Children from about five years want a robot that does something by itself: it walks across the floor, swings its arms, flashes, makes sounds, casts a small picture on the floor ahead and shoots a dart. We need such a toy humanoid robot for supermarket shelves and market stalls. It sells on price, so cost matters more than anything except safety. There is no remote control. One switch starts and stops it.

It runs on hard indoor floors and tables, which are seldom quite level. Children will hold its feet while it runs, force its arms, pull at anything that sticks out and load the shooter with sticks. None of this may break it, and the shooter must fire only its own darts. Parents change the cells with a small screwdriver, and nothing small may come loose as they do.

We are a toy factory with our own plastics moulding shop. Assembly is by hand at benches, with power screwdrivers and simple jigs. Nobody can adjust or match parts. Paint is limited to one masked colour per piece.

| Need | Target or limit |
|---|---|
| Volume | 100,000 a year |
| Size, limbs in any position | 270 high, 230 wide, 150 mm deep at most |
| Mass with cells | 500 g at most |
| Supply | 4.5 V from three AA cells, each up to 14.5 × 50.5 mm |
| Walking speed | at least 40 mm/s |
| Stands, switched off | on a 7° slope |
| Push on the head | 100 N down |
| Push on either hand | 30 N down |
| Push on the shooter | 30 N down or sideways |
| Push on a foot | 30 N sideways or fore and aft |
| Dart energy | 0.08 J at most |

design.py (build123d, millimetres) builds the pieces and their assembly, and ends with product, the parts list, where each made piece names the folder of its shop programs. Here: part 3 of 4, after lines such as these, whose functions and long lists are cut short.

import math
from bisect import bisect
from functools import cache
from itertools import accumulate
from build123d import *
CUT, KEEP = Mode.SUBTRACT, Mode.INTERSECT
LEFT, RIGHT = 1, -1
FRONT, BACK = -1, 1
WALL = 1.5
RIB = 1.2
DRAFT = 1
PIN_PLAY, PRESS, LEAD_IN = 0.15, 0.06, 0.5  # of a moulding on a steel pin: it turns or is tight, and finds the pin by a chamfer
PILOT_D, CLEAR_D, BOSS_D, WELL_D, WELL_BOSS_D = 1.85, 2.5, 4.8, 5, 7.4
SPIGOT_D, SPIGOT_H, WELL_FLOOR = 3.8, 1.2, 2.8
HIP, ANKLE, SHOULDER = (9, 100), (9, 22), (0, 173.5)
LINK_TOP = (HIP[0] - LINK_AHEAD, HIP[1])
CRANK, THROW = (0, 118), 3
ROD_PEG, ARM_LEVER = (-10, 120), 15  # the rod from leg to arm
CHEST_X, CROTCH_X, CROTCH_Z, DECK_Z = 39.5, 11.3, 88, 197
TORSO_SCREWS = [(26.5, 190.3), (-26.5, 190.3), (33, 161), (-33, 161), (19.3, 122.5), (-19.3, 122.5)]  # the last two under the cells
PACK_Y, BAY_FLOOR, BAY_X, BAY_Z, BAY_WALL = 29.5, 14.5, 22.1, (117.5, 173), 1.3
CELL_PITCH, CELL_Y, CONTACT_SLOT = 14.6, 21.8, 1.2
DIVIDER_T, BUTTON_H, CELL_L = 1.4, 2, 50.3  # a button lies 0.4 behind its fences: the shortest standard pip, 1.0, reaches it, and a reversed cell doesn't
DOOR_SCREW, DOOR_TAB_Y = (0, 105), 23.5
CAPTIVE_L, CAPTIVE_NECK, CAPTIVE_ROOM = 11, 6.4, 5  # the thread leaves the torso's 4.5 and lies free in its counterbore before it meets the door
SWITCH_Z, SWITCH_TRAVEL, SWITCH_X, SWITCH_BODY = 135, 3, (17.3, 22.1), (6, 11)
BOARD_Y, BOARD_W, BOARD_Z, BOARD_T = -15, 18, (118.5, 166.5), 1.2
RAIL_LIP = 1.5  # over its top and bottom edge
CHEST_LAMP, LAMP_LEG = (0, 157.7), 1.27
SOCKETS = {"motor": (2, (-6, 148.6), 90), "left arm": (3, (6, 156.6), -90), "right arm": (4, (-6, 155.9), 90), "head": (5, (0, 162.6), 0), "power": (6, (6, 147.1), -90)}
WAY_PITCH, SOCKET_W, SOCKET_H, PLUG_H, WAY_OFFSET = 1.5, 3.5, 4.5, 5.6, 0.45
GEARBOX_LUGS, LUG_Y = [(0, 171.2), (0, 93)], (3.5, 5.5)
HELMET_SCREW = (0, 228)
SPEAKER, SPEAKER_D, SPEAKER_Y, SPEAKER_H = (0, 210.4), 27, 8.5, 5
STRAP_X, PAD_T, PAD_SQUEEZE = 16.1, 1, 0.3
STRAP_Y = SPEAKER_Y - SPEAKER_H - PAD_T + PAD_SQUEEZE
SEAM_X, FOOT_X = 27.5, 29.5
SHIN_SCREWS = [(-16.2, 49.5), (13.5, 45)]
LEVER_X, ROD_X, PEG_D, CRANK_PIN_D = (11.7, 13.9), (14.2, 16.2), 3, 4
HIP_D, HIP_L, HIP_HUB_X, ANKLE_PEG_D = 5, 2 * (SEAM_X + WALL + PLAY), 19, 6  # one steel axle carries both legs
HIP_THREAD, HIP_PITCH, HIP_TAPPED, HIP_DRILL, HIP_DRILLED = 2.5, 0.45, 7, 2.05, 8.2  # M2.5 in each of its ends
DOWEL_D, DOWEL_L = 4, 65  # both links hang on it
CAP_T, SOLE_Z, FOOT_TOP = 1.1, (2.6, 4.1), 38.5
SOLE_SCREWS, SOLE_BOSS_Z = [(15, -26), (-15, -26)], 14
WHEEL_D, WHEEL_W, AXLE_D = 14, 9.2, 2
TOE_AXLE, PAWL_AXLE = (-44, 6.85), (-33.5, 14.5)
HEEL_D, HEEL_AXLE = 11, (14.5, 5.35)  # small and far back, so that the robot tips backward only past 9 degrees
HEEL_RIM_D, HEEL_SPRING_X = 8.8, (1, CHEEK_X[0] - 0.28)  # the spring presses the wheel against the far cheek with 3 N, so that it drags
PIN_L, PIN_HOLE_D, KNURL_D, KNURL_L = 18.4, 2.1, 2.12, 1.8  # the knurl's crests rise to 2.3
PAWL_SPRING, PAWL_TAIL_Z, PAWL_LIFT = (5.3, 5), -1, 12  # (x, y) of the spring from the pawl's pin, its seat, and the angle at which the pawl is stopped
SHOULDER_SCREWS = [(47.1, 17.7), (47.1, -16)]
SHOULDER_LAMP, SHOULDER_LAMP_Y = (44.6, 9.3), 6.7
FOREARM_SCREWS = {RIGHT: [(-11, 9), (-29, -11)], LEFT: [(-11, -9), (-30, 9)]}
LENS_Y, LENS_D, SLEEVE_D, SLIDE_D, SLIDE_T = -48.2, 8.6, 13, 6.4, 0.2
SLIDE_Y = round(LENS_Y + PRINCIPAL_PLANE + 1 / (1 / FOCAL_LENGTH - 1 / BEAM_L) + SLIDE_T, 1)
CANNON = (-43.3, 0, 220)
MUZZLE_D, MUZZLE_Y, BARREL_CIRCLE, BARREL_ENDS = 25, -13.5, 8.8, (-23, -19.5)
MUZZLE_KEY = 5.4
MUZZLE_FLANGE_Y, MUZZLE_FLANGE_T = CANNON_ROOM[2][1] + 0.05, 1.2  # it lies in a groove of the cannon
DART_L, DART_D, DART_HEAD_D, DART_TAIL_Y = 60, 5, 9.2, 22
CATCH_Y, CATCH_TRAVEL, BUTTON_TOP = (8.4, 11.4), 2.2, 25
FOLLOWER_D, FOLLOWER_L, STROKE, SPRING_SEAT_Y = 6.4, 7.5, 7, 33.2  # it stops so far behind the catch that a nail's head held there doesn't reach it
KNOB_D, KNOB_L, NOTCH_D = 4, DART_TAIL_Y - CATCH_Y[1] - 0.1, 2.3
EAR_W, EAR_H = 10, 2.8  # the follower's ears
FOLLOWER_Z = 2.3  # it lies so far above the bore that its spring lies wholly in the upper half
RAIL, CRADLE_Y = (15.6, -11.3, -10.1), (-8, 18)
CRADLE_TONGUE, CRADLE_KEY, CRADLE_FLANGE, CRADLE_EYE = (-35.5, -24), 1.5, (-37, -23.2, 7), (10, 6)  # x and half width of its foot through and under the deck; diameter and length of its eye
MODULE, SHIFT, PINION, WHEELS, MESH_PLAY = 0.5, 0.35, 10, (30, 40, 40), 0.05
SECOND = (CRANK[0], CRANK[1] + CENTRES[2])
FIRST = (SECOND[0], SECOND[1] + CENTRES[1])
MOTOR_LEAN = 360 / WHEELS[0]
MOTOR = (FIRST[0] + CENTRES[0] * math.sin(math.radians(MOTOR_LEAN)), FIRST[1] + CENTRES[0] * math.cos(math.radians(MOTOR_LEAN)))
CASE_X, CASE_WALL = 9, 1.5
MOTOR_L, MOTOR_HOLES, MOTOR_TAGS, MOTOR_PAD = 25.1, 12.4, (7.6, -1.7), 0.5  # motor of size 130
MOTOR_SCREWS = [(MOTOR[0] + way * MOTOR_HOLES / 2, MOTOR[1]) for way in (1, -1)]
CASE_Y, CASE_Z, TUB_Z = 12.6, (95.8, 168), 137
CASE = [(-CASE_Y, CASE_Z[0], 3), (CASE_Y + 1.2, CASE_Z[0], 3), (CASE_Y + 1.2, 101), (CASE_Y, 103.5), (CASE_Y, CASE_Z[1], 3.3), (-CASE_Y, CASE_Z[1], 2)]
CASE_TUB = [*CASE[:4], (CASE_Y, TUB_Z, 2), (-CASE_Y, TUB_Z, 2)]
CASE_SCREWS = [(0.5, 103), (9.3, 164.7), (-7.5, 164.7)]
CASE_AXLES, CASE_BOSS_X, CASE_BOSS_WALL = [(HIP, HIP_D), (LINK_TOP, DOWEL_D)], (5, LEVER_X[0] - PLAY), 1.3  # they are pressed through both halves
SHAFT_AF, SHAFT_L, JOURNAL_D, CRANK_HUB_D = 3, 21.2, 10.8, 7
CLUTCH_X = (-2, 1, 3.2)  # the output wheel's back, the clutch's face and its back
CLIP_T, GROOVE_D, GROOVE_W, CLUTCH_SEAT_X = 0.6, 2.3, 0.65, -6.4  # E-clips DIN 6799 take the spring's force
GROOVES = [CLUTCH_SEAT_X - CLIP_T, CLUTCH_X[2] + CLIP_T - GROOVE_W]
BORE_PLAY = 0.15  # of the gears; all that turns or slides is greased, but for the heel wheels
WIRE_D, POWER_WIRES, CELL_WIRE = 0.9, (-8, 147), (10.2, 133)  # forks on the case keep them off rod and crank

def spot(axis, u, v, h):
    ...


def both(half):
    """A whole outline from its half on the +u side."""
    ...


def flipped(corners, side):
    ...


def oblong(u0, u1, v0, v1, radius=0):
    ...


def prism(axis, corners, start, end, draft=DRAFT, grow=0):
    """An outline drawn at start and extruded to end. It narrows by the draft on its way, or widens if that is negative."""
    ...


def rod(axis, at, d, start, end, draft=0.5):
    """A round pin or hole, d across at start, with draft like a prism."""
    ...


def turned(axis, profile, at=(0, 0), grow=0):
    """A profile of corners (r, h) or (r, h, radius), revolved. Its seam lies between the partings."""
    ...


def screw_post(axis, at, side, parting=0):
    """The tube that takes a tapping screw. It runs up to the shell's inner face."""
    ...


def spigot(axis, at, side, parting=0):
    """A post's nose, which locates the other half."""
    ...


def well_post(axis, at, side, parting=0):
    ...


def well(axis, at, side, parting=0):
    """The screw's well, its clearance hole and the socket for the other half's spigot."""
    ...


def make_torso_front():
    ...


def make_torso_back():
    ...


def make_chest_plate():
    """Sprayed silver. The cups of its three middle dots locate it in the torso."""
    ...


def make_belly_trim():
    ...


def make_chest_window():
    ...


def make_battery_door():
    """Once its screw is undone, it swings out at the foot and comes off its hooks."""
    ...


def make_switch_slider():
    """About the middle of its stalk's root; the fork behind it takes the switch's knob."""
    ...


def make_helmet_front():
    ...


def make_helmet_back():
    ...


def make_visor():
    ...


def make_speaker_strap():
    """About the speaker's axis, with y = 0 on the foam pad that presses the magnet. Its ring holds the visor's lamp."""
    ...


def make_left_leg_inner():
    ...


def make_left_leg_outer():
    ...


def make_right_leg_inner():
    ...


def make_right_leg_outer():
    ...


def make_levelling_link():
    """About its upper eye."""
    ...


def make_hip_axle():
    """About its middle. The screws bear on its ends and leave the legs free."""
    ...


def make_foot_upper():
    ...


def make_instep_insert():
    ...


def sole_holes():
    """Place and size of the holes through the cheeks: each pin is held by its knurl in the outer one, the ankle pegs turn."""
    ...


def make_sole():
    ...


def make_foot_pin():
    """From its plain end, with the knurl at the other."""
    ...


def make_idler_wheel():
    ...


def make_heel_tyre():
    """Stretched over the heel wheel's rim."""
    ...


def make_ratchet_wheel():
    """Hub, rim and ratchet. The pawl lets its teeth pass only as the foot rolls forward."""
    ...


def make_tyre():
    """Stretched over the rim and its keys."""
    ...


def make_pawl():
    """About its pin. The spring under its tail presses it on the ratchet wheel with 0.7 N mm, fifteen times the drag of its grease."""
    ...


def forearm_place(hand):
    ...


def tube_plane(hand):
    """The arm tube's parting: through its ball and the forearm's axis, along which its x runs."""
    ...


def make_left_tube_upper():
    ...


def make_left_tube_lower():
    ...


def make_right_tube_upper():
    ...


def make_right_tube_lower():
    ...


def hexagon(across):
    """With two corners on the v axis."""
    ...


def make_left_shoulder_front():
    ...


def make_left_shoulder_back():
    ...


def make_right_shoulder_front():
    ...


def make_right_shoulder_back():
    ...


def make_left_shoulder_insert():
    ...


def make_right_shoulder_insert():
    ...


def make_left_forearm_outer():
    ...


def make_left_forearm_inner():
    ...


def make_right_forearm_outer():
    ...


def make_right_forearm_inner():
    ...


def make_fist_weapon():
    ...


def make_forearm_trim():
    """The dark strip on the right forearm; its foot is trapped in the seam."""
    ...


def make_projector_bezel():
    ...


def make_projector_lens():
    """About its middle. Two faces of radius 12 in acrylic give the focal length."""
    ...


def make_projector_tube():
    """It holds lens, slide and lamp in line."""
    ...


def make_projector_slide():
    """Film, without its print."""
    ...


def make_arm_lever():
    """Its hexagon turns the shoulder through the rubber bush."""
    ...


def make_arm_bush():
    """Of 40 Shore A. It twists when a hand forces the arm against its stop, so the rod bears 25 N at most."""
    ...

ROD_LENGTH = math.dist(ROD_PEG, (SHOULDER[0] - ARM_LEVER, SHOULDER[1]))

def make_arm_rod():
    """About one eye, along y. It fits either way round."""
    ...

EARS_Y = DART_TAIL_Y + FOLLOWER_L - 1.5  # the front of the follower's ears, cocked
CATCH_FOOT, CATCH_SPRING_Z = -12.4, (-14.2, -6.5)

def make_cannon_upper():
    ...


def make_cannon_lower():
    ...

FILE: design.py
def barrels():
    """Place and end of each dummy barrel: long and short by turns."""
    return [((BARREL_CIRCLE * math.sin(math.radians(60 * k + 25)), BARREL_CIRCLE * math.cos(math.radians(60 * k + 25))), BARREL_ENDS[1 - k % 2]) for k in range(6)]


def make_muzzle():
    """Six dummy barrels round the bore. Its flange lies between the cannon's mouth and a ring rib."""
    r, bore, front, back = MUZZLE_D / 2, DART_D / 2 + 0.2, MUZZLE_FLANGE_Y, MUZZLE_FLANGE_Y + MUZZLE_FLANGE_T
    profile = [(bore + 0.5, MUZZLE_Y - 1.5), (4.4, MUZZLE_Y - 1.5), (4.8, MUZZLE_Y), (r - 0.1, MUZZLE_Y, 0.6), (r, front), (r + 1.6, front), (r + 1.6, back), (r - 1.5, back),
               (r - 1.6, MUZZLE_Y + WALL), (4.15, MUZZLE_Y + WALL), (4, 0), (bore, 0), (bore + 0.15, MUZZLE_Y - 1)]
    with BuildPart() as muzzle:
        add(turned("y", profile))
        add([prism("y", flipped(oblong(3.3, MUZZLE_KEY, -RIB / 2, RIB / 2), hand), 0, MUZZLE_Y + 1, -0.5) for hand in (LEFT, RIGHT)])
        for at, end in barrels():
            add(turned("y", [(0, MUZZLE_Y + 0.5), (2.9, MUZZLE_Y + 0.5), (2.6, end + 2.6), (2, end + 2.2), (1.8, end), (1, end), (0.9, end + 0.6), (0, end + 0.6)], at))
            add(rod("y", at, 2.4, MUZZLE_Y + 2, end + 3, 2), mode=CUT)
    return muzzle.part


def make_catch():
    """The button and its plate. Its spring lays the lower edge of its window on the floor of the dart's notch, and its shoulders stop it there; the dart's tail presses it down by the ramp."""
    (y0, y1), seat, wide, edge = CATCH_Y, CATCH_SPRING_Z[1], FOLLOWER_D / 2 + 0.3, -NOTCH_D / 2
    top = FOLLOWER_Z + wide + CATCH_TRAVEL
    with BuildPart() as catch:
        add(prism("y", both([(0, seat), (2.3, seat), (2.3, CATCH_FOOT), (5.1, CATCH_FOOT), (5.1, 13.9), (2.5, 14.55), (2.5, BUTTON_TOP, 0.8), (0, BUTTON_TOP)]), y0, y1, 0))
        add(prism("y", oblong(-0.8, 0.8, seat - 2, seat + 1), y0 + 0.5, y1 - 0.5, 0))
        add([prism("y", both([(0, edge), (wide, edge, 1), (wide, top, 3), (0, top)]), y0, y1, 0), prism("x", [(y0, edge - 1.5), (y0 + 2, edge), (y0 + 2, 1), (y0, 1)], -2.4, 2.4, 0)], mode=CUT)
    return catch.part


def make_follower():
    """The spring lies inside it. Its ears run between the runners and end its stroke."""
    r, y, end = FOLLOWER_D / 2, DART_TAIL_Y, DART_TAIL_Y + FOLLOWER_L
    with BuildPart() as follower:
        add(turned("y", [(0, y), (r - 0.6, y), (r - 0.11, y + 0.6), (r, EARS_Y), (r, end), (2.25, end), (2.13, y + 1.3), (0, y + 1.3)]))
        add([prism("y", flipped(oblong(2.5, EAR_W / 2, -EAR_H / 2, EAR_H / 2), hand), end, EARS_Y) for hand in (LEFT, RIGHT)])
    return follower.part


def make_dart():
    """From its tail along -y: knob, notch, ribbed shaft and fluted head."""
    r, head, long = DART_D / 2, DART_HEAD_D / 2, DART_L
    core = [(0, 0), (1.9, 0, 1.1), (KNOB_D / 2, 0.1 - KNOB_L), (NOTCH_D / 2, -KNOB_L), (NOTCH_D / 2, -KNOB_L - 4), (1.7, -KNOB_L - 4.3), (1.7, -41), (2.9, -41.3), (2.9, -42.6), (1.9, -43), (2.2, -50, 20), (1.2, -long + 1), (0, -long + 1)]
    fin = both([(0, -KNOB_L - 6), (r - 0.5, -KNOB_L - 6), (r, -KNOB_L - 7), (r, -42.8), (head + 0.4, -49.5, 9), (head - 1.4, -57.5, 4), (0.8, -long), (0, -long)])
    blade = prism("z", fin, -1, 1, 0) & prism("y", both([(0, -0.78), (6, -0.62), (6, 0.62), (0, 0.78)]), 0, -long - 1, 0)
    with BuildPart() as dart:
        add(turned("y", core))
        add([blade, blade.rotate(Axis.Y, 90)])
    return dart.part


def make_cannon_cradle():
    """About the cannon's axis. Its foot is trapped in the torso's seam, and the eye under it lies round the post of the nearest screw."""
    x, deck, (rail, z0, z1) = -CANNON[0], DECK_Z - CANNON[2], RAIL
    (t0, t1), (f0, f1, wide), (eye, long) = CRADLE_TONGUE, CRADLE_FLANGE, CRADLE_EYE
    post, under = (x + TORSO_SCREWS[1][0], TORSO_SCREWS[1][1] - CANNON[2]), deck - WALL - 0.15
    strut = [(7.5, deck + 1), (19, deck + 1), (11, -13.5), (2, -17.5)]
    with BuildPart() as cradle:
        for side, end in zip((FRONT, BACK), CRADLE_Y):
            add(rod("y", (0, 0), 38.2, 0, end, 0.8) & prism("y", oblong(-20, 20, -20, z0 - 0.3), 0, end, 0.5))
            add([prism("y", flipped(oblong(13, rail + 1.6, z0 - 1.6, z1 + 1.4, 1.2), hand), 0, end, 0.5) for hand in (LEFT, RIGHT)])  # cheeks
            add([prism("y", strut, 0, side * 7), prism("y", oblong(4.8, 21, deck, deck + 1.5), 0, side * 9, 0.5)])
            add([prism("y", oblong(x + t0, x + t1, under - 1, deck + 0.5), 0, side * CRADLE_KEY, 0.5), prism("y", oblong(x + f0, x + f1, under - 2, under), 0, side * wide, 0.5)])  # foot
        add(rod("y", post, eye, 0, long))
        add(rod("y", post, WELL_BOSS_D + 0.2, 0, wide + 1, -0.5), mode=CUT)
        for side, end in zip((FRONT, BACK), CRADLE_Y):
            add(rod("y", (0, 0), 34.3, 0, end + side, -0.8), mode=CUT)
            add([prism("y", flipped(oblong(11, rail + 0.12, z0 - 0.12, z1 + 0.12), hand), 0, end + side, -0.5) for hand in (LEFT, RIGHT)], mode=CUT)
            add(prism("y", [(8.8, deck + 1.6), (16.2, deck + 1.6), (11.3, -16.3), (6.4, -18.6)], side * 0.8, side * 10, -DRAFT), mode=CUT)
    return cradle.part

# ---------------------------------------------------------------- gearbox
def toothed(teeth, shift, addendum, x0, x1, phase):
    """An involute spur gear about x, with a tooth at the angle phase from +y."""
    pressure, pitch = math.radians(20), MODULE * teeth / 2
    base, root, tip = pitch * math.cos(pressure), pitch + MODULE * (shift - 1.25), pitch + MODULE * (shift + addendum)
    involute = lambda r: math.tan(a := math.acos(min(base / r, 1))) - a
    half = lambda r: (math.pi / 2 + 2 * shift * math.tan(pressure) - 0.06) / teeth + involute(pitch) - involute(r)
    start = max(base, root)
    edges, points = [], []
    for k in range(teeth):
        middle = math.radians(phase) + 2 * math.pi * k / teeth
        at = lambda r, way: spot("x", r * math.cos(middle + way * half(r)), r * math.sin(middle + way * half(r)), x0)
        points.append([[at(r, way) for r in (root, start, (start + tip) / 2, tip)] for way in (-1, 1)])
    for (up, down), (following, _) in zip(points, points[1:] + points[:1]):
        edges += [Edge.make_three_point_arc(*up[1:]), Edge.make_line(up[3], down[3]), Edge.make_three_point_arc(*down[1:]), Edge.make_line(down[0], following[0])]
        edges += [Edge.make_line(*flank[:2]) for flank in (up, down) if base > root]
    return Solid.extrude(Face(Wire(edges)), (x1 - x0, 0, 0))


def pinion(x0, x1):
    return toothed(PINION, SHIFT, 0.95, x0, x1, -90)


def wheel(teeth, x0, x1):
    """Its teeth are long, so that they stay in mesh when the play of the bearings opens."""
    return toothed(teeth, -SHIFT, 1.15, x0, x1, 90 + 180 / teeth)


def make_motor_pinion():
    with BuildPart() as gear:
        add(pinion(0.5, 4.5))
        add(turned("x", [(0, 0), (1.3, 0), (1.3, 0.5), (0.975, 0.9), (0.975, 5), (0, 5)]), mode=CUT)
    return gear.part


def make_first_gear():
    with BuildPart() as gear:
        add([wheel(WHEELS[0], 1.1, 3.5), pinion(3.5, 7.1)])
        add(rod("x", (0, 0), AXLE_D + BORE_PLAY, 0, 8, 0), mode=CUT)
    return gear.part


def make_second_gear():
    bore = (AXLE_D + BORE_PLAY) / 2
    with BuildPart() as gear:
        add([wheel(WHEELS[1], 4.3, 6.8), pinion(-2.8, 1.4), rod("x", (0, 0), 6.4, 1.4, 4.3, -2), rod("x", (0, 0), 4.4, 6.8, 7.1, 0)])
        add(turned("x", [(0, -3), (bore + 0.05, -3), (bore, 2), (bore + 0.05, 7.2), (0, 7.2)]), mode=CUT)
    return gear.part


def clutch_teeth(grow=0):
    """Four ramps, which ride over each other when a leg is held."""
    x = CLUTCH_X[1]
    tooth = prism("z", [(x - 0.2, -1 - grow), (x + 0.7 + grow, -0.35 - grow), (x + 0.7 + grow, 0.35 + grow), (x - 0.2, 1 + grow)], 3.2 - grow, 6 + 20 * grow, 0)
    return [tooth.rotate(Axis.X, 90 * k) for k in range(4)]


def make_output_gear():
    """It runs free on the shaft, and the spring presses it against the clutch disc."""
    with BuildPart() as gear:
        add(wheel(WHEELS[2], *CLUTCH_X[:2]))
        add(clutch_teeth())
        add(rod("x", (0, 0), SHAFT_AF * 2 / math.sqrt(3) + BORE_PLAY, -3, 3, 0), mode=CUT)
    return gear.part


def bar(across):
    """The crank shaft's section: a hexagon with two corners on the u axis."""
    return [(v, u) for u, v in hexagon(across)]


def make_clutch_disc():
    """It slides on the hexagon, and bears on a clip."""
    with BuildPart() as disc:
        with BuildSketch(Plane.YZ.offset(CLUTCH_X[1])):
            Circle(6.5)
            Polygon(*bar(SHAFT_AF + 0.1), align=None, mode=CUT)
        extrude(amount=CLUTCH_X[2] - CLUTCH_X[1])
        add(clutch_teeth(0.03), mode=CUT)
    return disc.part


def make_crank_shaft():
    """Hexagon bar, which sets the two cranks half a turn apart."""
    with BuildPart() as shaft:
        with BuildSketch(Plane.YZ):
            Polygon(*bar(SHAFT_AF), align=None)
        extrude(amount=SHAFT_L / 2, both=True)
        with BuildSketch(*(Plane.YZ.offset(x) for x in GROOVES)):
            Circle(SHAFT_AF)
            Circle(GROOVE_D / 2, mode=CUT)
        extrude(amount=GROOVE_W, mode=CUT)
    return shaft.part


def make_eccentric():
    """Its rim is the shaft's journal, so the case takes the pin's force close beside it. The hexagon carries the torque, and the leg's lever keeps it on however the press fit turns out."""
    disc, r = CASE_X + 0.2, CRANK_PIN_D / 2
    with BuildPart() as crank:
        with BuildSketch(Plane.YZ.offset(disc)):
            Circle(JOURNAL_D / 2)
        extrude(amount=LEVER_X[0] - 0.3 - disc)
        add(rod("x", (0, 0), CRANK_HUB_D, disc, CASE_X - CASE_WALL - 0.3, 0))
        add(turned("x", [(0, disc + 1.5), (r, disc + 1.5), (r, LEVER_X[1] - 0.3), (r - 0.3, LEVER_X[1]), (0, LEVER_X[1])], (0, -THROW)))
        add(prism("x", bar(SHAFT_AF - PRESS), 7, SHAFT_L / 2, 0), mode=CUT)
    return crank.part


def case_outline(hand):
    return CASE if hand == LEFT else CASE_TUB


def case_room(hand, grow=-CASE_WALL):
    return prism("x", case_outline(hand), -hand, hand * (CASE_X + grow), DRAFT, grow)


def board_slot(hand, grow=0.05):
    return prism("x", oblong(BOARD_Y - BOARD_T, BOARD_Y, *BOARD_Z), hand * (BOARD_W / 2 + 2 * grow), -hand, -0.5, grow)


def pin_room(hand, grow=0):
    """Behind the board, for the pins of its sockets."""
    outline = oblong(BOARD_Y - 0.5, 0.25 - CASE_Y, BOARD_Z[0] + RAIL_LIP - 0.1, BOARD_Z[1] - RAIL_LIP + 0.1)
    return prism("x", outline, hand * (CASE_X - RIB + grow), -hand, -0.5, grow)


def board_holder(hand):
    """Two rails, between which the halves trap the board, and a ledge that bears it while the plugs go in."""
    front, (z0, z1) = BOARD_Y - BOARD_T - RIB, BOARD_Z
    rails = [prism("x", oblong(front, 1 - CASE_Y, *span), 0, hand * (BOARD_W / 2 + 1.4), 0.5) for span in ((z0 - 1.4, z0 + RAIL_LIP), (z1 - RAIL_LIP, z1 + 1.4))]
    ledge = prism("x", oblong(BOARD_Y - 0.3, 1 - CASE_Y, z0, z1), hand * (CASE_X - RIB - 0.5), hand * CASE_X, 0)
    return [part - board_slot(hand) for part in (*rails, ledge)]


def wire_forks():
    """The power lead's four wires lie two by two in the first, and the cells' minus wire in the second."""
    (y0, z0), (y1, z1) = POWER_WIRES, CELL_WIRE
    prong = lambda middle, wires, way: sorted(middle + way * (wires * WIRE_D / 2 + 0.07 + t) for t in (0, RIB))
    outlines = [outline for way in (1, -1) for outline in (oblong(y0 - 1.5, y0 + 1.5, *prong(z0, 2, way)), oblong(*prong(y1, 1, way), z1 - 2, z1 + 2))]
    return [prism("x", outline, CASE_X - 0.5, CASE_X + 3.2) for outline in outlines]


def axle_seat(hand, at, d):
    """It narrows from the inside, and grips over its last 3."""
    (inside, outside), r = CASE_BOSS_X, (d - PRESS) / 2
    return turned("x", [(u, hand * x) for u, x in ((0, inside), (r + 0.08, inside), (r, outside - 3), (r, outside + 1), (0, outside + 1))], at)


def case_windows(hand):
    holes = [rod("x", CRANK, CRANK_HUB_D + 0.6, hand * 7, hand * 10, 0), *(axle_seat(hand, at, d) for at, d in CASE_AXLES)]
    if hand == LEFT:
        return [*holes, rod("x", MOTOR, 3, 7, 10, 0)]
    return [*holes, well("x", CASE_SCREWS[0], RIGHT), *(rod("x", at, d, 1, -2, 0) for at, d in [(MOTOR, 6.3), *((at, 2.2) for at in MOTOR_SCREWS), *((at, CLEAR_D) for at in CASE_SCREWS[1:])])]


def case_half(hand):
    """With the bosses for hip axle and link dowel, and the ring in which the eccentric turns."""
    (inside, outside), bore = CASE_BOSS_X, (JOURNAL_D + 0.2) / 2
    ring = [(bore, CASE_X - 0.5), (bore + 1.4, CASE_X - 0.5), (bore + 1.3, outside - 0.1), (bore + 0.3, outside - 0.1), (bore, outside - 0.4)]
    pins = [(FIRST, 7.3, 10.3), (SECOND, 7.3, 10.3)] if hand == LEFT else [(FIRST, 0.9, -4.2), (SECOND, -3, -10.3)]
    posts = [screw_post("x", at, LEFT) for at in CASE_SCREWS] if hand == LEFT else [well_post("x", CASE_SCREWS[0], RIGHT)]
    for (y, z), d in CASE_AXLES:  # their bosses fill the lower corners
        r = d / 2 + CASE_BOSS_WALL
        boss = flipped(oblong(abs(y) - r, CASE_Y + 2 * r, CASE_Z[0] - r, z + r, r), math.copysign(1, y))
        posts.append(prism("x", boss, hand * inside, hand * CASE_X, -DRAFT) - rod("x", (y, z), d + 2 * LEAD_IN, hand * inside, hand * (inside + 1), 45))
    with BuildPart() as case:
        add(prism("x", case_outline(hand), 0, hand * CASE_X))
        if hand == RIGHT:
            add([prism("x", CASE, 0, -CASE_WALL), prism("x", oblong(-CASE_Y, CASE_WALL - CASE_Y, TUB_Z - 3, BOARD_Z[1]), 0, -CASE_X)])  # motor plate and the wall behind the board
        add([*(rod("x", at, d + 2 * CASE_BOSS_WALL, hand * (CASE_X - 1), hand * outside) for at, d in CASE_AXLES), turned("x", [(r, hand * x) for r, x in ring], CRANK)])
        add([prism("x", oblong(*LUG_Y, z - below, z + above), 0, hand * 3.5, 0.5) for (_, z), below, above in zip(GEARBOX_LUGS, (3.6, 2.7), (3.3, 3.6))])
        add(board_holder(hand))
        add(pin_room(hand), mode=CUT)
        add(case_room(hand) - posts, mode=CUT)
        add([rod("x", at, 4.2, start, end) for at, start, end in pins])
        add([rod("x", at, AXLE_D + 0.13, start - hand * 0.1, end - hand * 1.1, 0.6) for at, start, end in pins], mode=CUT)
        add([rod("y", at, CLEAR_D, LUG_Y[0] - 1, LUG_Y[1] + 1, 0) for at in GEARBOX_LUGS], mode=CUT)
        if hand == LEFT:
            add([spigot("x", CASE_SCREWS[0], LEFT), *wire_forks()])
        else:
            add([rod("x", at, 4.4, -0.2, MOTOR_PAD, 0) for at in MOTOR_SCREWS])
        add(case_windows(hand), mode=CUT)
    return case.part


def make_gearbox_left():
    return case_half(LEFT)


def make_gearbox_right():
    return case_half(RIGHT)


# ---------------------------------------------------------------- springs: wire, outer diameter, active coils, free and fitted length
SPRINGS = {"launch": (0.4, 4, 16, 24, SPRING_SEAT_Y - DART_TAIL_Y - 1.3), "catch": (0.3, 3.4, 9, 11.5, CATCH_SPRING_Z[1] - CATCH_SPRING_Z[0]),
           "clutch": (0.5, 5.4, 3, 8, CLUTCH_X[0] - CLUTCH_SEAT_X), "pawl": (0.2, 3, 14, 12, PAWL_AXLE[1] + PAWL_TAIL_Z - SOLE_Z[1]),
           "heel": (0.4, 5.6, 4, 13, HEEL_SPRING_X[1] - HEEL_SPRING_X[0])}


def coil(name):
    wire, outer, _, _, fitted = SPRINGS[name]
    with BuildPart() as spring:
        with BuildSketch():
            Circle(outer / 2)
            Circle(outer / 2 - wire, mode=CUT)
        extrude(amount=fitted)
    return spring.part


def make_launch_spring():
    return coil("launch")


def make_catch_spring():
    return coil("catch")


def make_clutch_spring():
    return coil("clutch")


def make_pawl_spring():
    return coil("pawl")


def make_heel_spring():
    return coil("heel")


# ---------------------------------------------------------------- board
BOARD_MID = sum(BOARD_Z) / 2


def on_board(x, z):
    """A place on the robot as a place on the board, whose parts face forward."""
    return x, z - BOARD_MID


def way_place(name, way):
    """The (x, z) of a socket's pin, counted from 1."""
    ways, (x, z), turn = SOCKETS[name]
    pin = Vector((way - (ways + 1) / 2) * WAY_PITCH, WAY_OFFSET).rotate(Axis.Z, turn)
    return x + pin.X, z + pin.Y


def make_sound_board():
    with BuildPart() as board:
        with BuildSketch():
            RectangleRounded(BOARD_W, BOARD_Z[1] - BOARD_Z[0], 1)
        extrude(amount=BOARD_T)
    return board.part


# ---------------------------------------------------------------- bought parts
def lathe(*profile):
    with BuildPart() as part:
        add(turned("z", profile))
    return part.part


def make_tapping_screw(length):
    """Pan head, 2.3."""
    return lathe((0, -length), (0.25, -length), (1.15, 1.84 - length), (1.15, 0), (2.2, 0), (2.2, 1.1), (1.45, 1.9), (0, 1.9))


def make_washer_screw():
    """Washer head, M2.5 x 6."""
    with BuildPart() as screw:
        add(turned("z", [(0, -6), (1, -6), (1.25, -5.75), (1.25, 0), (3.9, 0), (3.9, 0.6), (2.3, 0.7), (2.1, 2.2, 0.9), (0, 2.2)]))
        with BuildSketch(Plane.XY.offset(1.2)):
            Rectangle(2.6, 0.6)
            Rectangle(0.6, 2.6)
        extrude(amount=2, mode=CUT)
    return screw.part


def make_captive_screw():
    """Pan head, 2.3, with a blunt tip and a plain neck."""
    return lathe((0, -CAPTIVE_L), (0.85, -CAPTIVE_L), (1.15, 0.5 - CAPTIVE_L), (1.15, -CAPTIVE_NECK - 0.2), (0.85, -CAPTIVE_NECK), (0.85, 0), (2.2, 0), (2.2, 1.1), (1.45, 1.9), (0, 1.9))


def make_clip():
    """E-clip for a groove of 2.3, open toward +x."""
    with BuildPart() as clip:
        with BuildSketch():
            Circle(3)
            Circle(GROOVE_D / 2, mode=CUT)
            Rectangle(4, 2.1, align=(Align.MIN, Align.CENTER), mode=CUT)
        extrude(amount=CLIP_T)
    return clip.part


def make_foam_pad():
    return lathe((0, 0), (4, 0), (4, PAD_T), (0, PAD_T))


def make_motor_screw():
    return lathe((0, -4), (0.75, -4), (1, -3.76), (1, 0), (2, 0), (2, 0.7), (1.2, 1.6), (0, 1.6))


def make_pin(d, length):
    r, chamfer = d / 2, d / 10
    return lathe((0, 0), (r - chamfer, 0), (r, chamfer), (r, length - chamfer), (r - chamfer, length), (0, length))


def make_motor():
    """Size 130, with its shaft along z and its face at z = 0."""
    (x, y), end = MOTOR_TAGS, -MOTOR_L - 2.1
    with BuildPart() as motor:
        with BuildSketch():
            Circle(10.2)
            Rectangle(21, 15.4, mode=KEEP)
        extrude(amount=-MOTOR_L)
        add([rod("z", (0, 0), 6.15, 0, 1.6, 0), rod("z", (0, 0), 6.15, -MOTOR_L, end, 0)])
        add([prism("z", oblong(way * x - 0.2, way * x + 0.2, way * y - 0.9, way * y + 0.9), -MOTOR_L, end - 0.4, 0) for way in (1, -1)])
        add([rod("z", (0, 0), 2.06, end + 0.5, 2, 0), *(rod("z", (way * MOTOR_HOLES / 2, 0), 2, 0, -2.8, 0) for way in (1, -1))], mode=CUT)
    return motor.part


def make_motor_rotor():
    """The knurl under the pinion is drawn smooth"""
    return lathe((0, -26.6), (1, -26.6), (1, 11.6), (0.8, 11.8), (0, 11.8))


def make_cell():
    return lathe((0, 0), (6.75, 0), (7.15, 0.5), (7.15, 48.6), (6.75, 49.1), (2.55, 49.1), (2.55, CELL_L), (0, CELL_L))


def make_contact(poles):
    """A plate for AA bays on z = 0, with a button at each plus and a cone spring at each minus. Its barbed tang snaps through the bay's floor and takes the wire."""
    # The springs are 8 long when free and press on cells of 49.2 to 50.5; they are drawn 3.3 long
    low, high, half = BAY_FLOOR - CELL_Y, 5, CELL_PITCH * len(poles) / 2 - 1.1
    spots, barb = [CELL_PITCH * (k - (len(poles) - 1) / 2) for k in range(len(poles))], low - BAY_WALL - 0.05
    with BuildPart() as plate:
        add(prism("z", oblong(-half, half, low, high), 0, 0.4, 0))
        add([prism("z", flipped(oblong(half - 1.6, half, low, 1), hand), 0, CONTACT_SLOT - 0.1, 0) for hand in (LEFT, RIGHT)])
        add([turned("z", [(0, 0.2), (2.6, 0.2), (1.8, BUTTON_H), (0, BUTTON_H)] if pole == "+" else [(3.2, 0.2), (3.8, 0.2), (2.4, 3.3), (1.8, 3.3)], (x, 0)) for x, pole in zip(spots, poles)])
        add(prism("z", oblong(spots[0] - 1.4, spots[0] + 1.4, low - 5, low), 0, 0.4, 0))
        add(prism("x", [(barb, 1.5), (barb - 2.8, 0.4), (barb - 2, 0.3), (barb, 1.1)], spots[0] - 0.6, spots[0] + 0.6, 0))
    return plate.part


def make_lamp(d, high, legs=4):
    """An LED, with its flange on z = 0. Legs that are soldered in the board are left out."""
    r = d / 2
    with BuildPart() as lamp:
        add(turned("z", [(0, 0), (r + 0.4, 0), (r + 0.4, 1), (r, 1), (r, high, r - 0.1), (0, high)]))
        if legs:
            add([prism("z", oblong(x - 0.25, x + 0.25, -0.25, 0.25), 0, -legs, 0) for x in (LAMP_LEG, -LAMP_LEG)])
    return lamp.part


def make_speaker():
    """Its face is at z = 0, its magnet below."""
    r = SPEAKER_D / 2
    return lathe((0, -0.8), (r - 2.2, -0.8), (r - 2, 0), (r, 0), (r, -2), (7, -2.8), (7, -SPEAKER_H), (0, -SPEAKER_H))


def make_switch_body():
    """A slide switch, about the middle of its face, with its knob toward +x."""
    deep, long, high = *SWITCH_BODY, SWITCH_X[1] - SWITCH_X[0]
    with BuildPart() as body:
        add(prism("x", oblong(-deep / 2, deep / 2, -long / 2, long / 2), 0, -high, 0))
        add([prism("x", oblong(-0.5, 0.5, z - 0.2, z + 0.2), -high, -high - 2.5, 0) for z in (-3, 0, 3)])
        add(prism("x", oblong(-1.05, 1.05, -1 - SWITCH_TRAVEL / 2, 1 + SWITCH_TRAVEL / 2), 0, -2, 0), mode=CUT)
    return body.part


def make_switch_knob():
    with BuildPart() as knob:
        add(prism("x", oblong(-1, 1, -1, 1), -1.95, 3.4, 0))
    return knob.part


def make_socket(ways):
    """JST ZH, upright, about the middle of its body. The notches in one wall take the plug's ribs."""
    long, wide = (ways + 1) * WAY_PITCH / 2, SOCKET_W / 2
    with BuildPart() as socket:
        add(prism("z", oblong(-long, long, -wide, wide), 0, SOCKET_H, 0))
        add(prism("z", oblong(0.5 - long, long - 0.5, 0.5 - wide, wide - 0.5), 1.2, SOCKET_H, 0), mode=CUT)
        add([prism("z", flipped(oblong(long - 1.3, long - 0.5, -wide, 0), hand), 2, SOCKET_H, 0) for hand in (LEFT, RIGHT)], mode=CUT)
    return socket.part


def make_plug(ways):
    long, wide = (ways + 1) * WAY_PITCH / 2, SOCKET_W / 2
    with BuildPart() as plug:
        add(prism("z", oblong(0.49 - long, long - 0.49, 0.49 - wide, wide - 0.49), 1.2, SOCKET_H + 0.1, 0))
        add([prism("z", flipped(oblong(long - 1.2, long - 0.6, 0.1 - wide, 0), hand), 2.2, SOCKET_H + 0.1, 0) for hand in (LEFT, RIGHT)])
        add(prism("z", oblong(-long, long, 0.1 - wide, wide - 0.3), SOCKET_H + 0.1, PLUG_H, 0))
    return plug.part


HANDS = (LEFT, RIGHT)


def bearing(a, b):
    return math.degrees(math.atan2(b[1] - a[1], b[0] - a[0]))


def swung(at, angle):
    return Pos(0, *at) * Rot(angle, 0, 0) * Pos(0, -at[0], -at[1])


def moved(place, *at):
    """A point as it lies after a move."""
    return [round(v, 3) for v in (place * Pos(*at)).position]


def facing(at, way):
    return Location(Plane(at, z_dir=way))


CRANK_PIN = {hand: (CRANK[0], CRANK[1] - hand * THROW) for hand in HANDS}
LEG_SWING = math.degrees(math.asin(THROW / math.dist(HIP, CRANK)))
LEG_ANGLE = {hand: bearing(HIP, CRANK_PIN[hand]) - bearing(HIP, CRANK) for hand in HANDS}
LEG_PLACE = {hand: swung(HIP, LEG_ANGLE[hand]) for hand in HANDS}
FOOT_PLACE = {hand: Pos(moved(LEG_PLACE[hand], hand * FOOT_X, *ANKLE)) * Pos(0, 0, -ANKLE[1]) for hand in HANDS}
ROD_FOOT = {hand: moved(LEG_PLACE[hand], 0, *ROD_PEG)[1:] for hand in HANDS}


def arm_angle(leg_angle):
    peg = moved(swung(HIP, leg_angle), 0, *ROD_PEG)[1:]
    span = math.dist(SHOULDER, peg)
    spread = math.degrees(math.acos((span ** 2 + ARM_LEVER ** 2 - ROD_LENGTH ** 2) / (2 * span * ARM_LEVER)))
    return bearing(SHOULDER, peg) - spread + 180


def swing(hand, angle):
    low, high = sorted(angle(way * LEG_SWING) - angle(LEG_ANGLE[hand]) for way in (1, -1))
    return [round(low, 2), round(high, 2)]


ARM_PLACE = {hand: Pos(0, *SHOULDER) * Rot(arm_angle(LEG_ANGLE[hand]), 0, 0) for hand in HANDS}
ROD_HEAD = {hand: moved(ARM_PLACE[hand], 0, -ARM_LEVER, 0)[1:] for hand in HANDS}
FOREARM_PLACE = {hand: ARM_PLACE[hand] * forearm_place(hand) for hand in HANDS}
TUBE_PLACE = {hand: ARM_PLACE[hand] * Location(tube_plane(hand)) for hand in HANDS}
TURNED_OVER = {LEFT: Location(), RIGHT: Rot(0, 180, 0)}
BOARD_PLACE = Location(Plane((0, BOARD_Y, BOARD_MID), x_dir=(1, 0, 0), z_dir=(0, -1, 0)))
SOCKET_PLACE = {name: BOARD_PLACE * Pos(*on_board(*at), BOARD_T) * Rot(0, 0, turn) for name, (_, at, turn) in SOCKETS.items()}
MOTOR_PLACE = Location(Plane((-CASE_WALL, *MOTOR), x_dir=(0, 1, 0), z_dir=(1, 0, 0)))
STRAP_PLACE = Pos(SPEAKER[0], STRAP_Y, SPEAKER[1])
SLIDER_AT = (SWITCH_X[1] + 3.5, 0, SWITCH_Z - SWITCH_TRAVEL / 2)
LOOSE_DARTS = [((-42.5, -125), -103), ((-46, -117), -116)]  # tail and heading of the two on the floor
DART_TILT = math.degrees(math.atan((DART_HEAD_D - DART_D) / 2 / 48))


def contact_place(x, top):
    return Location(Plane((x, CELL_Y, BAY_Z[top] + 0.08 * (-1 if top else 1)), x_dir=(-1 if top else 1, 0, 0), z_dir=(0, 0, -1 if top else 1)))


def cell_place(x, plus_up):
    reach = 0.08 + BUTTON_H + CELL_L
    return facing((x, CELL_Y, BAY_Z[1] - reach if plus_up else BAY_Z[0] + reach), (0, 0, 1 if plus_up else -1))


if __name__ == "__main__":
    X, Y, Z = Vector(1, 0, 0), Vector(0, 1, 0), Vector(0, 0, 1)
    here, gun = Location(), Pos(CANNON)
    long_screw, lamp, small_lamp, dart, pin, cell = make_tapping_screw(8), make_lamp(5, 8.6), make_lamp(3, 5.2), make_dart(), make_foot_pin(), make_cell()
    link, upper, instep, sole, ratchet, idler, pawl = make_levelling_link(), make_foot_upper(), make_instep_insert(), make_sole(), make_ratchet_wheel(), make_idler_wheel(), make_pawl()
    eccentric, lever, arm_rod, washer_screw, motor_screw = make_eccentric(), make_arm_lever(), make_arm_rod(), make_washer_screw(), make_motor_screw()
    tyre, pawl_spring, clip, bush = make_tyre(), make_pawl_spring(), make_clip(), make_arm_bush()
    heel_tyre, heel_spring = make_heel_tyre(), make_heel_spring()
    assembly = Compound(children=[
        here * make_torso_back(),  # Torso back-1
        here * make_torso_front(),  # Torso front-1
        here * make_chest_plate(),  # Chest plate-1
        here * make_belly_trim(),  # Belly trim-1
        here * make_chest_window(),  # Chest window-1
        *[facing((x, WELL_FLOOR, z), Y) * long_screw for x, z in TORSO_SCREWS],  # Torso screw
        here * make_battery_door(),  # Battery door-1
        facing((DOOR_SCREW[0], DOOR_TAB_Y + WALL, DOOR_SCREW[1]), Y) * make_captive_screw(),  # Door screw-1
        contact_place(CELL_PITCH / 2, True) * make_contact("+-"),  # Upper bridge contact-1
        contact_place(-CELL_PITCH / 2, False) * make_contact("-+"),  # Lower bridge contact-1
        contact_place(-CELL_PITCH, True) * make_contact("+"),  # Plus contact-1
        contact_place(CELL_PITCH, False) * make_contact("-"),  # Minus contact-1
        *[cell_place(k * CELL_PITCH, k != 0) * cell for k in (-1, 0, 1)],  # Cell
        Pos(SWITCH_X[1], 0, SWITCH_Z) * make_switch_body(),  # Switch-1
        Pos(SWITCH_X[1], 0, SLIDER_AT[2]) * make_switch_knob(),  # Switch knob-1
        Pos(SLIDER_AT) * make_switch_slider(),  # Switch slider-1
        BOARD_PLACE * make_sound_board(),  # Sound board-1
        SOCKET_PLACE["motor"] * make_socket(SOCKETS["motor"][0]),  # Motor socket-1
        SOCKET_PLACE["motor"] * make_plug(SOCKETS["motor"][0]),  # Motor plug-1
        SOCKET_PLACE["left arm"] * make_socket(SOCKETS["left arm"][0]),  # Left arm socket-1
        SOCKET_PLACE["left arm"] * make_plug(SOCKETS["left arm"][0]),  # Left arm plug-1
        SOCKET_PLACE["right arm"] * make_socket(SOCKETS["right arm"][0]),  # Right arm socket-1
        SOCKET_PLACE["right arm"] * make_plug(SOCKETS["right arm"][0]),  # Right arm plug-1
        SOCKET_PLACE["head"] * make_socket(SOCKETS["head"][0]),  # Head socket-1
        SOCKET_PLACE["head"] * make_plug(SOCKETS["head"][0]),  # Head plug-1
        SOCKET_PLACE["power"] * make_socket(SOCKETS["power"][0]),  # Power socket-1
        SOCKET_PLACE["power"] * make_plug(SOCKETS["power"][0]),  # Power plug-1
        BOARD_PLACE * Pos(*on_board(*CHEST_LAMP), BOARD_T) * make_lamp(3, 5.2, 0),  # Chest lamp-1
        here * make_helmet_front(),  # Helmet front-1
        here * make_helmet_back(),  # Helmet back-1
        here * make_visor(),  # Visor-1
        facing((HELMET_SCREW[0], WELL_FLOOR, HELMET_SCREW[1]), Y) * long_screw,  # Helmet screw-1
        facing((SPEAKER[0], SPEAKER_Y, SPEAKER[1]), Y) * make_speaker(),  # Speaker-1
        STRAP_PLACE * make_speaker_strap(),  # Speaker strap-1
        STRAP_PLACE * facing((0, 0, 0), Y) * make_foam_pad(),  # Speaker pad-1
        *[STRAP_PLACE * facing((hand * STRAP_X, -WALL, 0), -Y) * long_screw for hand in HANDS],  # Strap screw
        STRAP_PLACE * Pos(0, -8, 0) * Rot(90, 0, 0) * lamp,  # Visor lamp-1
        here * make_gearbox_left(),  # Gearbox left-1
        here * make_gearbox_right(),  # Gearbox right-1
        *[facing((-head, *at), -X) * long_screw for at, head in zip(CASE_SCREWS, (WELL_FLOOR, CASE_WALL, CASE_WALL))],  # Gearbox screw
        *[facing((x, LUG_Y[0], z), -Y) * long_screw for x, z in GEARBOX_LUGS],  # Lug screw
        MOTOR_PLACE * make_motor(),  # Motor-1
        MOTOR_PLACE * make_motor_rotor(),  # Motor rotor-1
        *[facing((MOTOR_PAD, *at), X) * motor_screw for at in MOTOR_SCREWS],  # Motor screw
        Pos(0, *MOTOR) * Rot(-MOTOR_LEAN, 0, 0) * make_motor_pinion(),  # Motor pinion-1
        Pos(0, *FIRST) * make_first_gear(),  # First gear-1
        facing((-3, *FIRST), X) * make_pin(AXLE_D, 12),  # First gear pin-1
        Pos(0, *SECOND) * make_second_gear(),  # Second gear-1
        facing((-CASE_X, *SECOND), X) * make_pin(AXLE_D, 18),  # Second gear pin-1
        facing((-DOWEL_L / 2, *LINK_TOP), X) * make_pin(DOWEL_D, DOWEL_L),  # Link dowel-1
        facing((0, *HIP), X) * make_hip_axle(),  # Hip axle-1
        Pos(0, *CRANK) * make_output_gear(),  # Output gear-1
        Pos(0, *CRANK) * make_clutch_disc(),  # Clutch disc-1
        facing((CLUTCH_X[0], *CRANK), -X) * make_clutch_spring(),  # Clutch spring-1
        Pos(0, *CRANK) * make_crank_shaft(),  # Crank shaft-1
        *[Location(Plane((x, *CRANK), x_dir=-Z, z_dir=X)) * clip for x in (GROOVES[0], CLUTCH_X[2])],  # Clip
        *[Pos(0, *CRANK) * TURNED_OVER[hand] * eccentric for hand in HANDS],  # Eccentric
        LEG_PLACE[LEFT] * make_left_leg_inner(),  # Left leg inner-1
        LEG_PLACE[LEFT] * make_left_leg_outer(),  # Left leg outer-1
        LEG_PLACE[RIGHT] * make_right_leg_inner(),  # Right leg inner-1
        LEG_PLACE[RIGHT] * make_right_leg_outer(),  # Right leg outer-1
        *[LEG_PLACE[hand] * facing((hand * (SEAM_X - WELL_FLOOR), *at), -X * hand) * long_screw for hand in HANDS for at in SHIN_SCREWS],  # Leg screw
        *[facing((hand * HIP_L / 2, *HIP), X * hand) * washer_screw for hand in HANDS],  # Hip screw
        *[Pos(hand * FOOT_X, *LINK_TOP) * Rot(LEG_ANGLE[hand], 0, 0) * link for hand in HANDS],  # Levelling link
        *[FOOT_PLACE[hand] * upper for hand in HANDS],  # Foot upper
        *[FOOT_PLACE[hand] * instep for hand in HANDS],  # Instep insert
        *[FOOT_PLACE[hand] * sole for hand in HANDS],  # Sole
        *[FOOT_PLACE[hand] * facing((*at, SOLE_BOSS_Z - WALL), -Z) * long_screw for hand in HANDS for at in SOLE_SCREWS],  # Sole screw
        *[FOOT_PLACE[hand] * Pos(0, *TOE_AXLE) * ratchet for hand in HANDS],  # Ratchet wheel
        *[FOOT_PLACE[hand] * Pos(0, *TOE_AXLE) * tyre for hand in HANDS],  # Tyre
        *[FOOT_PLACE[hand] * Pos(0, *HEEL_AXLE) * idler for hand in HANDS],  # Idler wheel
        *[FOOT_PLACE[hand] * Pos(0, *HEEL_AXLE) * heel_tyre for hand in HANDS],  # Heel tyre
        *[FOOT_PLACE[hand] * facing((HEEL_SPRING_X[0], *HEEL_AXLE), X) * heel_spring for hand in HANDS],  # Heel spring
        *[FOOT_PLACE[hand] * Pos(0, *PAWL_AXLE) * pawl for hand in HANDS],  # Pawl
        *[FOOT_PLACE[hand] * Pos(PAWL_SPRING[0], PAWL_AXLE[0] + PAWL_SPRING[1], SOLE_Z[1]) * pawl_spring for hand in HANDS],  # Pawl spring
        *[FOOT_PLACE[hand] * facing((-hand * PIN_L / 2, *at), X * hand) * pin for hand in HANDS for at, _ in sole_holes()[:4]],  # Foot pin
        *[Pos(hand * sum(ROD_X) / 2, *ROD_FOOT[hand]) * Rot(bearing(ROD_FOOT[hand], ROD_HEAD[hand]), 0, 0) * arm_rod for hand in HANDS],  # Arm rod
        *[ARM_PLACE[hand] * TURNED_OVER[hand] * lever for hand in HANDS],  # Arm lever
        *[ARM_PLACE[hand] * TURNED_OVER[hand] * bush for hand in HANDS],  # Arm bush
        ARM_PLACE[LEFT] * make_left_shoulder_front(),  # Left shoulder front-1
        ARM_PLACE[LEFT] * make_left_shoulder_back(),  # Left shoulder back-1
        ARM_PLACE[LEFT] * make_left_shoulder_insert(),  # Left shoulder insert-1
        ARM_PLACE[RIGHT] * make_right_shoulder_front(),  # Right shoulder front-1
        ARM_PLACE[RIGHT] * make_right_shoulder_back(),  # Right shoulder back-1
        ARM_PLACE[RIGHT] * make_right_shoulder_insert(),  # Right shoulder insert-1
        *[ARM_PLACE[hand] * facing((hand * x, WELL_FLOOR, z), Y) * long_screw for hand in HANDS for x, z in SHOULDER_SCREWS],  # Shoulder screw
        *[ARM_PLACE[hand] * Pos(hand * SHOULDER_LAMP[0], SHOULDER_LAMP_Y, SHOULDER_LAMP[1]) * Rot(90, 0, 0) * small_lamp for hand in HANDS],  # Shoulder lamp
        TUBE_PLACE[LEFT] * make_left_tube_upper(),  # Left tube upper-1
        TUBE_PLACE[LEFT] * make_left_tube_lower(),  # Left tube lower-1
        TUBE_PLACE[RIGHT] * make_right_tube_upper(),  # Right tube upper-1
        TUBE_PLACE[RIGHT] * make_right_tube_lower(),  # Right tube lower-1
        FOREARM_PLACE[LEFT] * make_left_forearm_outer(),  # Left forearm outer-1
        FOREARM_PLACE[LEFT] * make_left_forearm_inner(),  # Left forearm inner-1
        FOREARM_PLACE[LEFT] * make_fist_weapon(),  # Fist weapon-1
        FOREARM_PLACE[RIGHT] * make_right_forearm_outer(),  # Right forearm outer-1
        FOREARM_PLACE[RIGHT] * make_right_forearm_inner(),  # Right forearm inner-1
        *[FOREARM_PLACE[hand] * facing((-hand * WELL_FLOOR, *at), -X * hand) * long_screw for hand in HANDS for at in FOREARM_SCREWS[hand]],  # Forearm screw
        FOREARM_PLACE[RIGHT] * make_forearm_trim(),  # Forearm trim-1
        FOREARM_PLACE[RIGHT] * make_projector_bezel(),  # Projector bezel-1
        FOREARM_PLACE[RIGHT] * make_projector_tube(),  # Projector tube-1
        FOREARM_PLACE[RIGHT] * Pos(0, LENS_Y, 0) * make_projector_lens(),  # Projector lens-1
        FOREARM_PLACE[RIGHT] * Pos(0, SLIDE_Y, 0) * Rot(90, 0, 0) * make_projector_slide(),  # Projector slide-1
        FOREARM_PLACE[RIGHT] * Pos(0, SLIDE_Y + 10.5, 0) * Rot(90, 0, 0) * lamp,  # Projector lamp-1
        gun * make_cannon_cradle(),  # Cannon cradle-1
        gun * make_cannon_lower(),  # Cannon lower-1
        gun * make_cannon_upper(),  # Cannon upper-1
        gun * make_muzzle(),  # Muzzle-1
        gun * make_catch(),  # Catch-1

        gun * Pos(0, sum(CATCH_Y) / 2, CATCH_SPRING_Z[0]) * make_catch_spring(),  # Catch spring-1
        gun * Pos(0, 0, FOLLOWER_Z) * make_follower(),  # Follower-1
        gun * facing((0, SPRING_SEAT_Y, FOLLOWER_Z), -Y) * make_launch_spring(),  # Launch spring-1
        gun * Pos(0, DART_TAIL_Y, 0) * Rot(0, 25, 0) * dart,  # Dart-1
        *[Pos(*at, 2) * Rot(0, 0, heading) * Rot(-DART_TILT, 0, 0) * Rot(0, 45, 0) * dart for at, heading in LOOSE_DARTS],  # Dart
    ])
    made = {"white plastic": ("ABS", "Torso back, Torso front, Battery door, Helmet front, Helmet back, Speaker strap, Left leg inner, Left leg outer, Right leg inner, Right leg outer, Levelling link, "
                                     "Foot upper, Sole, Left shoulder front, Left shoulder back, Right shoulder front, Right shoulder back, Left forearm outer, Left forearm inner, Right forearm outer, "
                                     "Right forearm inner, Cannon cradle"),
            "#d8262c plastic": ("ABS", "Belly trim, Instep insert, Switch slider"),
            "#c4c6ca paint": ("ABS", "Chest plate, Left tube upper, Left tube lower, Right tube upper, Right tube lower"),
            "#2c2c2d plastic": ("ABS", "Cannon upper, Cannon lower, Fist weapon, Forearm trim, Projector bezel"),
            "black plastic": ("ABS", "Muzzle, Gearbox left, Gearbox right, Projector tube"),
            "#1d1514 plastic": ("PC", "Visor, Chest window, Left shoulder insert, Right shoulder insert"),  # smoked, and the lamps shine through
            "#f1ede0 plastic": ("acetal (POM)", "Motor pinion, Second gear, Clutch disc, Eccentric, Arm lever, Arm rod, Pawl, Follower"),
            "#e9e2c8 plastic": ("PA6", "First gear, Output gear, Ratchet wheel"),
            "#29292a plastic": ("acetal (POM)", "Catch"),
            "#454546 plastic": ("PP", "Dart"),
            "#1a1a1a plastic": ("PP", "Idler wheel"),
            "black rubber": ("TPE", "Tyre, Heel tyre, Arm bush"),  # of 70 and of 40 Shore A
            "#8a3a30 plastic": ("acrylic", "Projector lens"),
            "clear": ("PET", "Projector slide"),
            "steel": ("free-cutting steel 11SMnPb30", "Crank shaft, Hip axle"),
            "nickel": ("cold-heading steel C10C", "Foot pin"),
            "spring steel": ("spring steel", "Launch spring, Catch spring, Clutch spring, Pawl spring, Heel spring"),
            "green": ("FR4", "Sound board")}
    pieces = {name: {"folder": name.lower().replace(" ", "_"), "material": material, "finish": finish} for finish, (material, names) in made.items() for name in names.split(", ")}
    motor_name, switch_name, plated = "brushed motor size 130, 4.5 V 0.7 W, knurled shaft", "slide switch, one pole, 3 mm travel, 6 V 1.5 A", {"finish": "nickel", "material": "spring steel", "flexible": True}
    pieces |= {
        **{f"{name} screw": {"bought": "TAPPING 2.3x8"} for name in ("Torso", "Helmet", "Lug", "Leg", "Sole", "Shoulder", "Forearm", "Strap", "Gearbox")},
        "Door screw": {"bought": "captive pan-head tapping screw 2.3 x 11", "finish": "nickel", "material": "cold-heading steel C10C",
                       "threads": [{"male": True, "d": 2.3, "pitch": -1, "from": [0, 0, -CAPTIVE_NECK], "to": [0, 0, -CAPTIVE_L]}]},
        "Hip screw": {"bought": "washer-head screw M2.5 x 6, with thread lock", "finish": "nickel", "material": "cold-heading steel C10C",
                      "threads": [{"male": True, "d": HIP_THREAD, "pitch": HIP_PITCH, "from": [0, 0, 0], "to": [0, 0, -6]}]},
        "Motor screw": {"bought": "ISO7045 M2x4"},  # with thread lock
        "First gear pin": {"bought": "ISO2338 2x12"},
        "Second gear pin": {"bought": "ISO2338 2x18"},
        "Link dowel": {"bought": f"ISO2338 {DOWEL_D}x{DOWEL_L}"},
        "Clip": {"bought": "DIN6799 2.3"},
        "Cell": {"bought": "CELL AA", "grams": 23},
        "Motor": {"bought": motor_name, "finish": "zinc steel", "grams": 23,
                  "threads": [{"male": False, "d": 2, "pitch": 0.4, "from": [way * MOTOR_HOLES / 2, 0, 0], "to": [way * MOTOR_HOLES / 2, 0, -2.8]} for way in (1, -1)]},
        "Motor rotor": {"bought": motor_name, "finish": "steel", "grams": 1},
        "Switch": {"bought": switch_name, "finish": "nickel", "grams": 0.8},
        "Switch knob": {"bought": switch_name, "finish": "black plastic", "grams": 0.1},
        "Upper bridge contact": {"bought": "AA battery contact, double, button and spring", **plated, "grams": 1.2},
        "Lower bridge contact": {"bought": "AA battery contact, double, spring and button", **plated, "grams": 1.2},
        "Plus contact": {"bought": "AA battery contact, button with solder tab", **plated, "grams": 0.5},
        "Minus contact": {"bought": "AA battery contact, spring with solder tab", **plated, "grams": 0.7},
        "Speaker": {"bought": "speaker 27 mm, 32 ohm 0.25 W", "finish": "black plastic", "grams": 5},
        "Speaker pad": {"bought": "self-adhesive foam pad 8 x 1", "finish": "black rubber", "material": "foam"},
        "Visor lamp": {"bought": "LED 5", "finish": "clear"},
        "Projector lamp": {"bought": "LED 5", "finish": "clear"},
        "Chest lamp": {"bought": "red LED 3 mm, 20 mA", "finish": "clear", "grams": 0.15},
        "Shoulder lamp": {"bought": "LED 3", "finish": "clear"},
        **{f"{name.capitalize()} {half}": {"bought": f"JST ZH {kind}, 1 A", "finish": "white plastic", "material": "PA6", "grams": round(0.03 * ways, 2)}
           for name, (ways, _, _) in SOCKETS.items() for half, kind in (("socket", f"header B{ways}B-ZR"), ("plug", f"plug ZHR-{ways}"))}}
    sockets, plugs = ([f"{name.capitalize()} {half}-1" for name in SOCKETS] for half in ("socket", "plug"))

    SIDES = [(LEFT, "left", "Left", 1), (RIGHT, "right", "Right", 2)]
    ACROSS, UP, DOWN, AHEAD, BEHIND = [1, 0, 0], [0, 0, 1], [0, 0, -1], [0, -1, 0], [0, 1, 0]

    def copies(name, first, last):
        return [f"{name}-{k}" for k in range(first, last + 1)]

    def share(name, k, each):
        """The copies of one side."""
        return copies(name, (k - 1) * each + 1, k * each)

    def hinge(name, on, moves, at, **more):
        return {"name": name, "type": "hinge", "on": on, "moves": moves, "at": list(at), "axis": ACROSS, **more}

    def slide(name, at, axis, travel, **more):
        return {"name": name, "type": "slide", "on": "torso", "moves": name, "at": list(at), "axis": axis, "range": [0, travel], **more}

    def put(names, way=None, travel=30):
        return {"put": [names] if isinstance(names, str) else names, **({"from": [round(v, 5) for v in way], "travel": travel} if way else {})}

    def group(name, *steps):
        return {"group": name, "steps": list(steps)}

    bodies = {"torso": ["Torso back-1"], "crank": ["Crank shaft-1", "Clutch disc-1", "Output gear-1", "Clutch spring-1", *copies("Eccentric", 1, 2), *copies("Clip", 1, 2)],
              "second gear": ["Second gear-1"], "first gear": ["First gear-1"], "rotor": ["Motor rotor-1", "Motor pinion-1"],
              "switch": ["Switch knob-1", "Switch slider-1"], "trigger": ["Catch-1"], "follower": ["Follower-1"], "dart": ["Dart-1"]}
    joins = [*([f"{name}-1", "Torso front-1", "glue"] for name in ("Chest plate", "Belly trim", "Chest window")), ["Visor-1", "Helmet front-1", "glue"],
             *([f"{name} contact-1", "Torso back-1", "snap"] for name in ("Upper bridge", "Lower bridge", "Plus", "Minus")),
             *([name, "Sound board-1", "solder"] for name in [*sockets, "Chest lamp-1"]),
             *([plug, socket, "press"] for plug, socket in zip(plugs, sockets)),  # a plug's friction lock, which lets go again
             *([name, "Speaker strap-1", "glue"] for name in ("Visor lamp-1", "Speaker pad-1")), ["Motor pinion-1", "Motor rotor-1", "press"],
             *([name, "Crank shaft-1", "press"] for name in copies("Eccentric", 1, 2)),
             *([name, f"Gearbox {side}-1", "press"] for name in ("Hip axle-1", "Link dowel-1") for side in ("left", "right")),
             ["Fist weapon-1", "Left forearm outer-1", "glue"], *(["Projector tube-1", f"Projector {name}-1", "glue"] for name in ("bezel", "slide", "lamp")),
             ["Cannon upper-1", "Cannon lower-1", "glue"], ["Cannon lower-1", "Cannon cradle-1", "snap"]]
    joints = [hinge("crank", "torso", "crank", (0, *CRANK)), hinge("second gear", "torso", "second gear", (0, *SECOND)),
              hinge("first gear", "torso", "first gear", (0, *FIRST)), hinge("motor", "torso", "rotor", (0, *MOTOR)),
              slide("switch", SLIDER_AT, UP, SWITCH_TRAVEL, holds_by=["Switch knob-1", "Switch-1"]),
              slide("trigger", moved(gun, 0, sum(CATCH_Y) / 2, 0), DOWN, CATCH_TRAVEL),
              slide("dart", CANNON, AHEAD, DART_L, comes_out=True, after={"trigger": CATCH_TRAVEL}),
              slide("follower", moved(gun, 0, 0, FOLLOWER_Z), AHEAD, STROKE, after={"trigger": CATCH_TRAVEL})]
    stops = [*({"joint": "switch", "at": at, "between": ["Switch knob-1", "Switch-1"]} for at in (0, SWITCH_TRAVEL)),
             {"joint": "trigger", "at": 0, "between": ["Catch-1", "Cannon upper-1"]}, {"joint": "trigger", "at": CATCH_TRAVEL, "between": ["Catch-1", "Cannon lower-1"]},
             {"joint": "follower", "at": STROKE, "between": ["Follower-1", "Cannon upper-1"]}]
    loops, followers, wheels, limbs, springs = [], [{"joint": "follower", "between": ["Follower-1", "Dart-1"], "toward": 1}], [], [], []
    hands = {LEFT: ["Fist weapon-1"], RIGHT: ["Forearm trim-1", *(f"Projector {name}-1" for name in ("bezel", "tube", "lens", "slide", "lamp"))]}
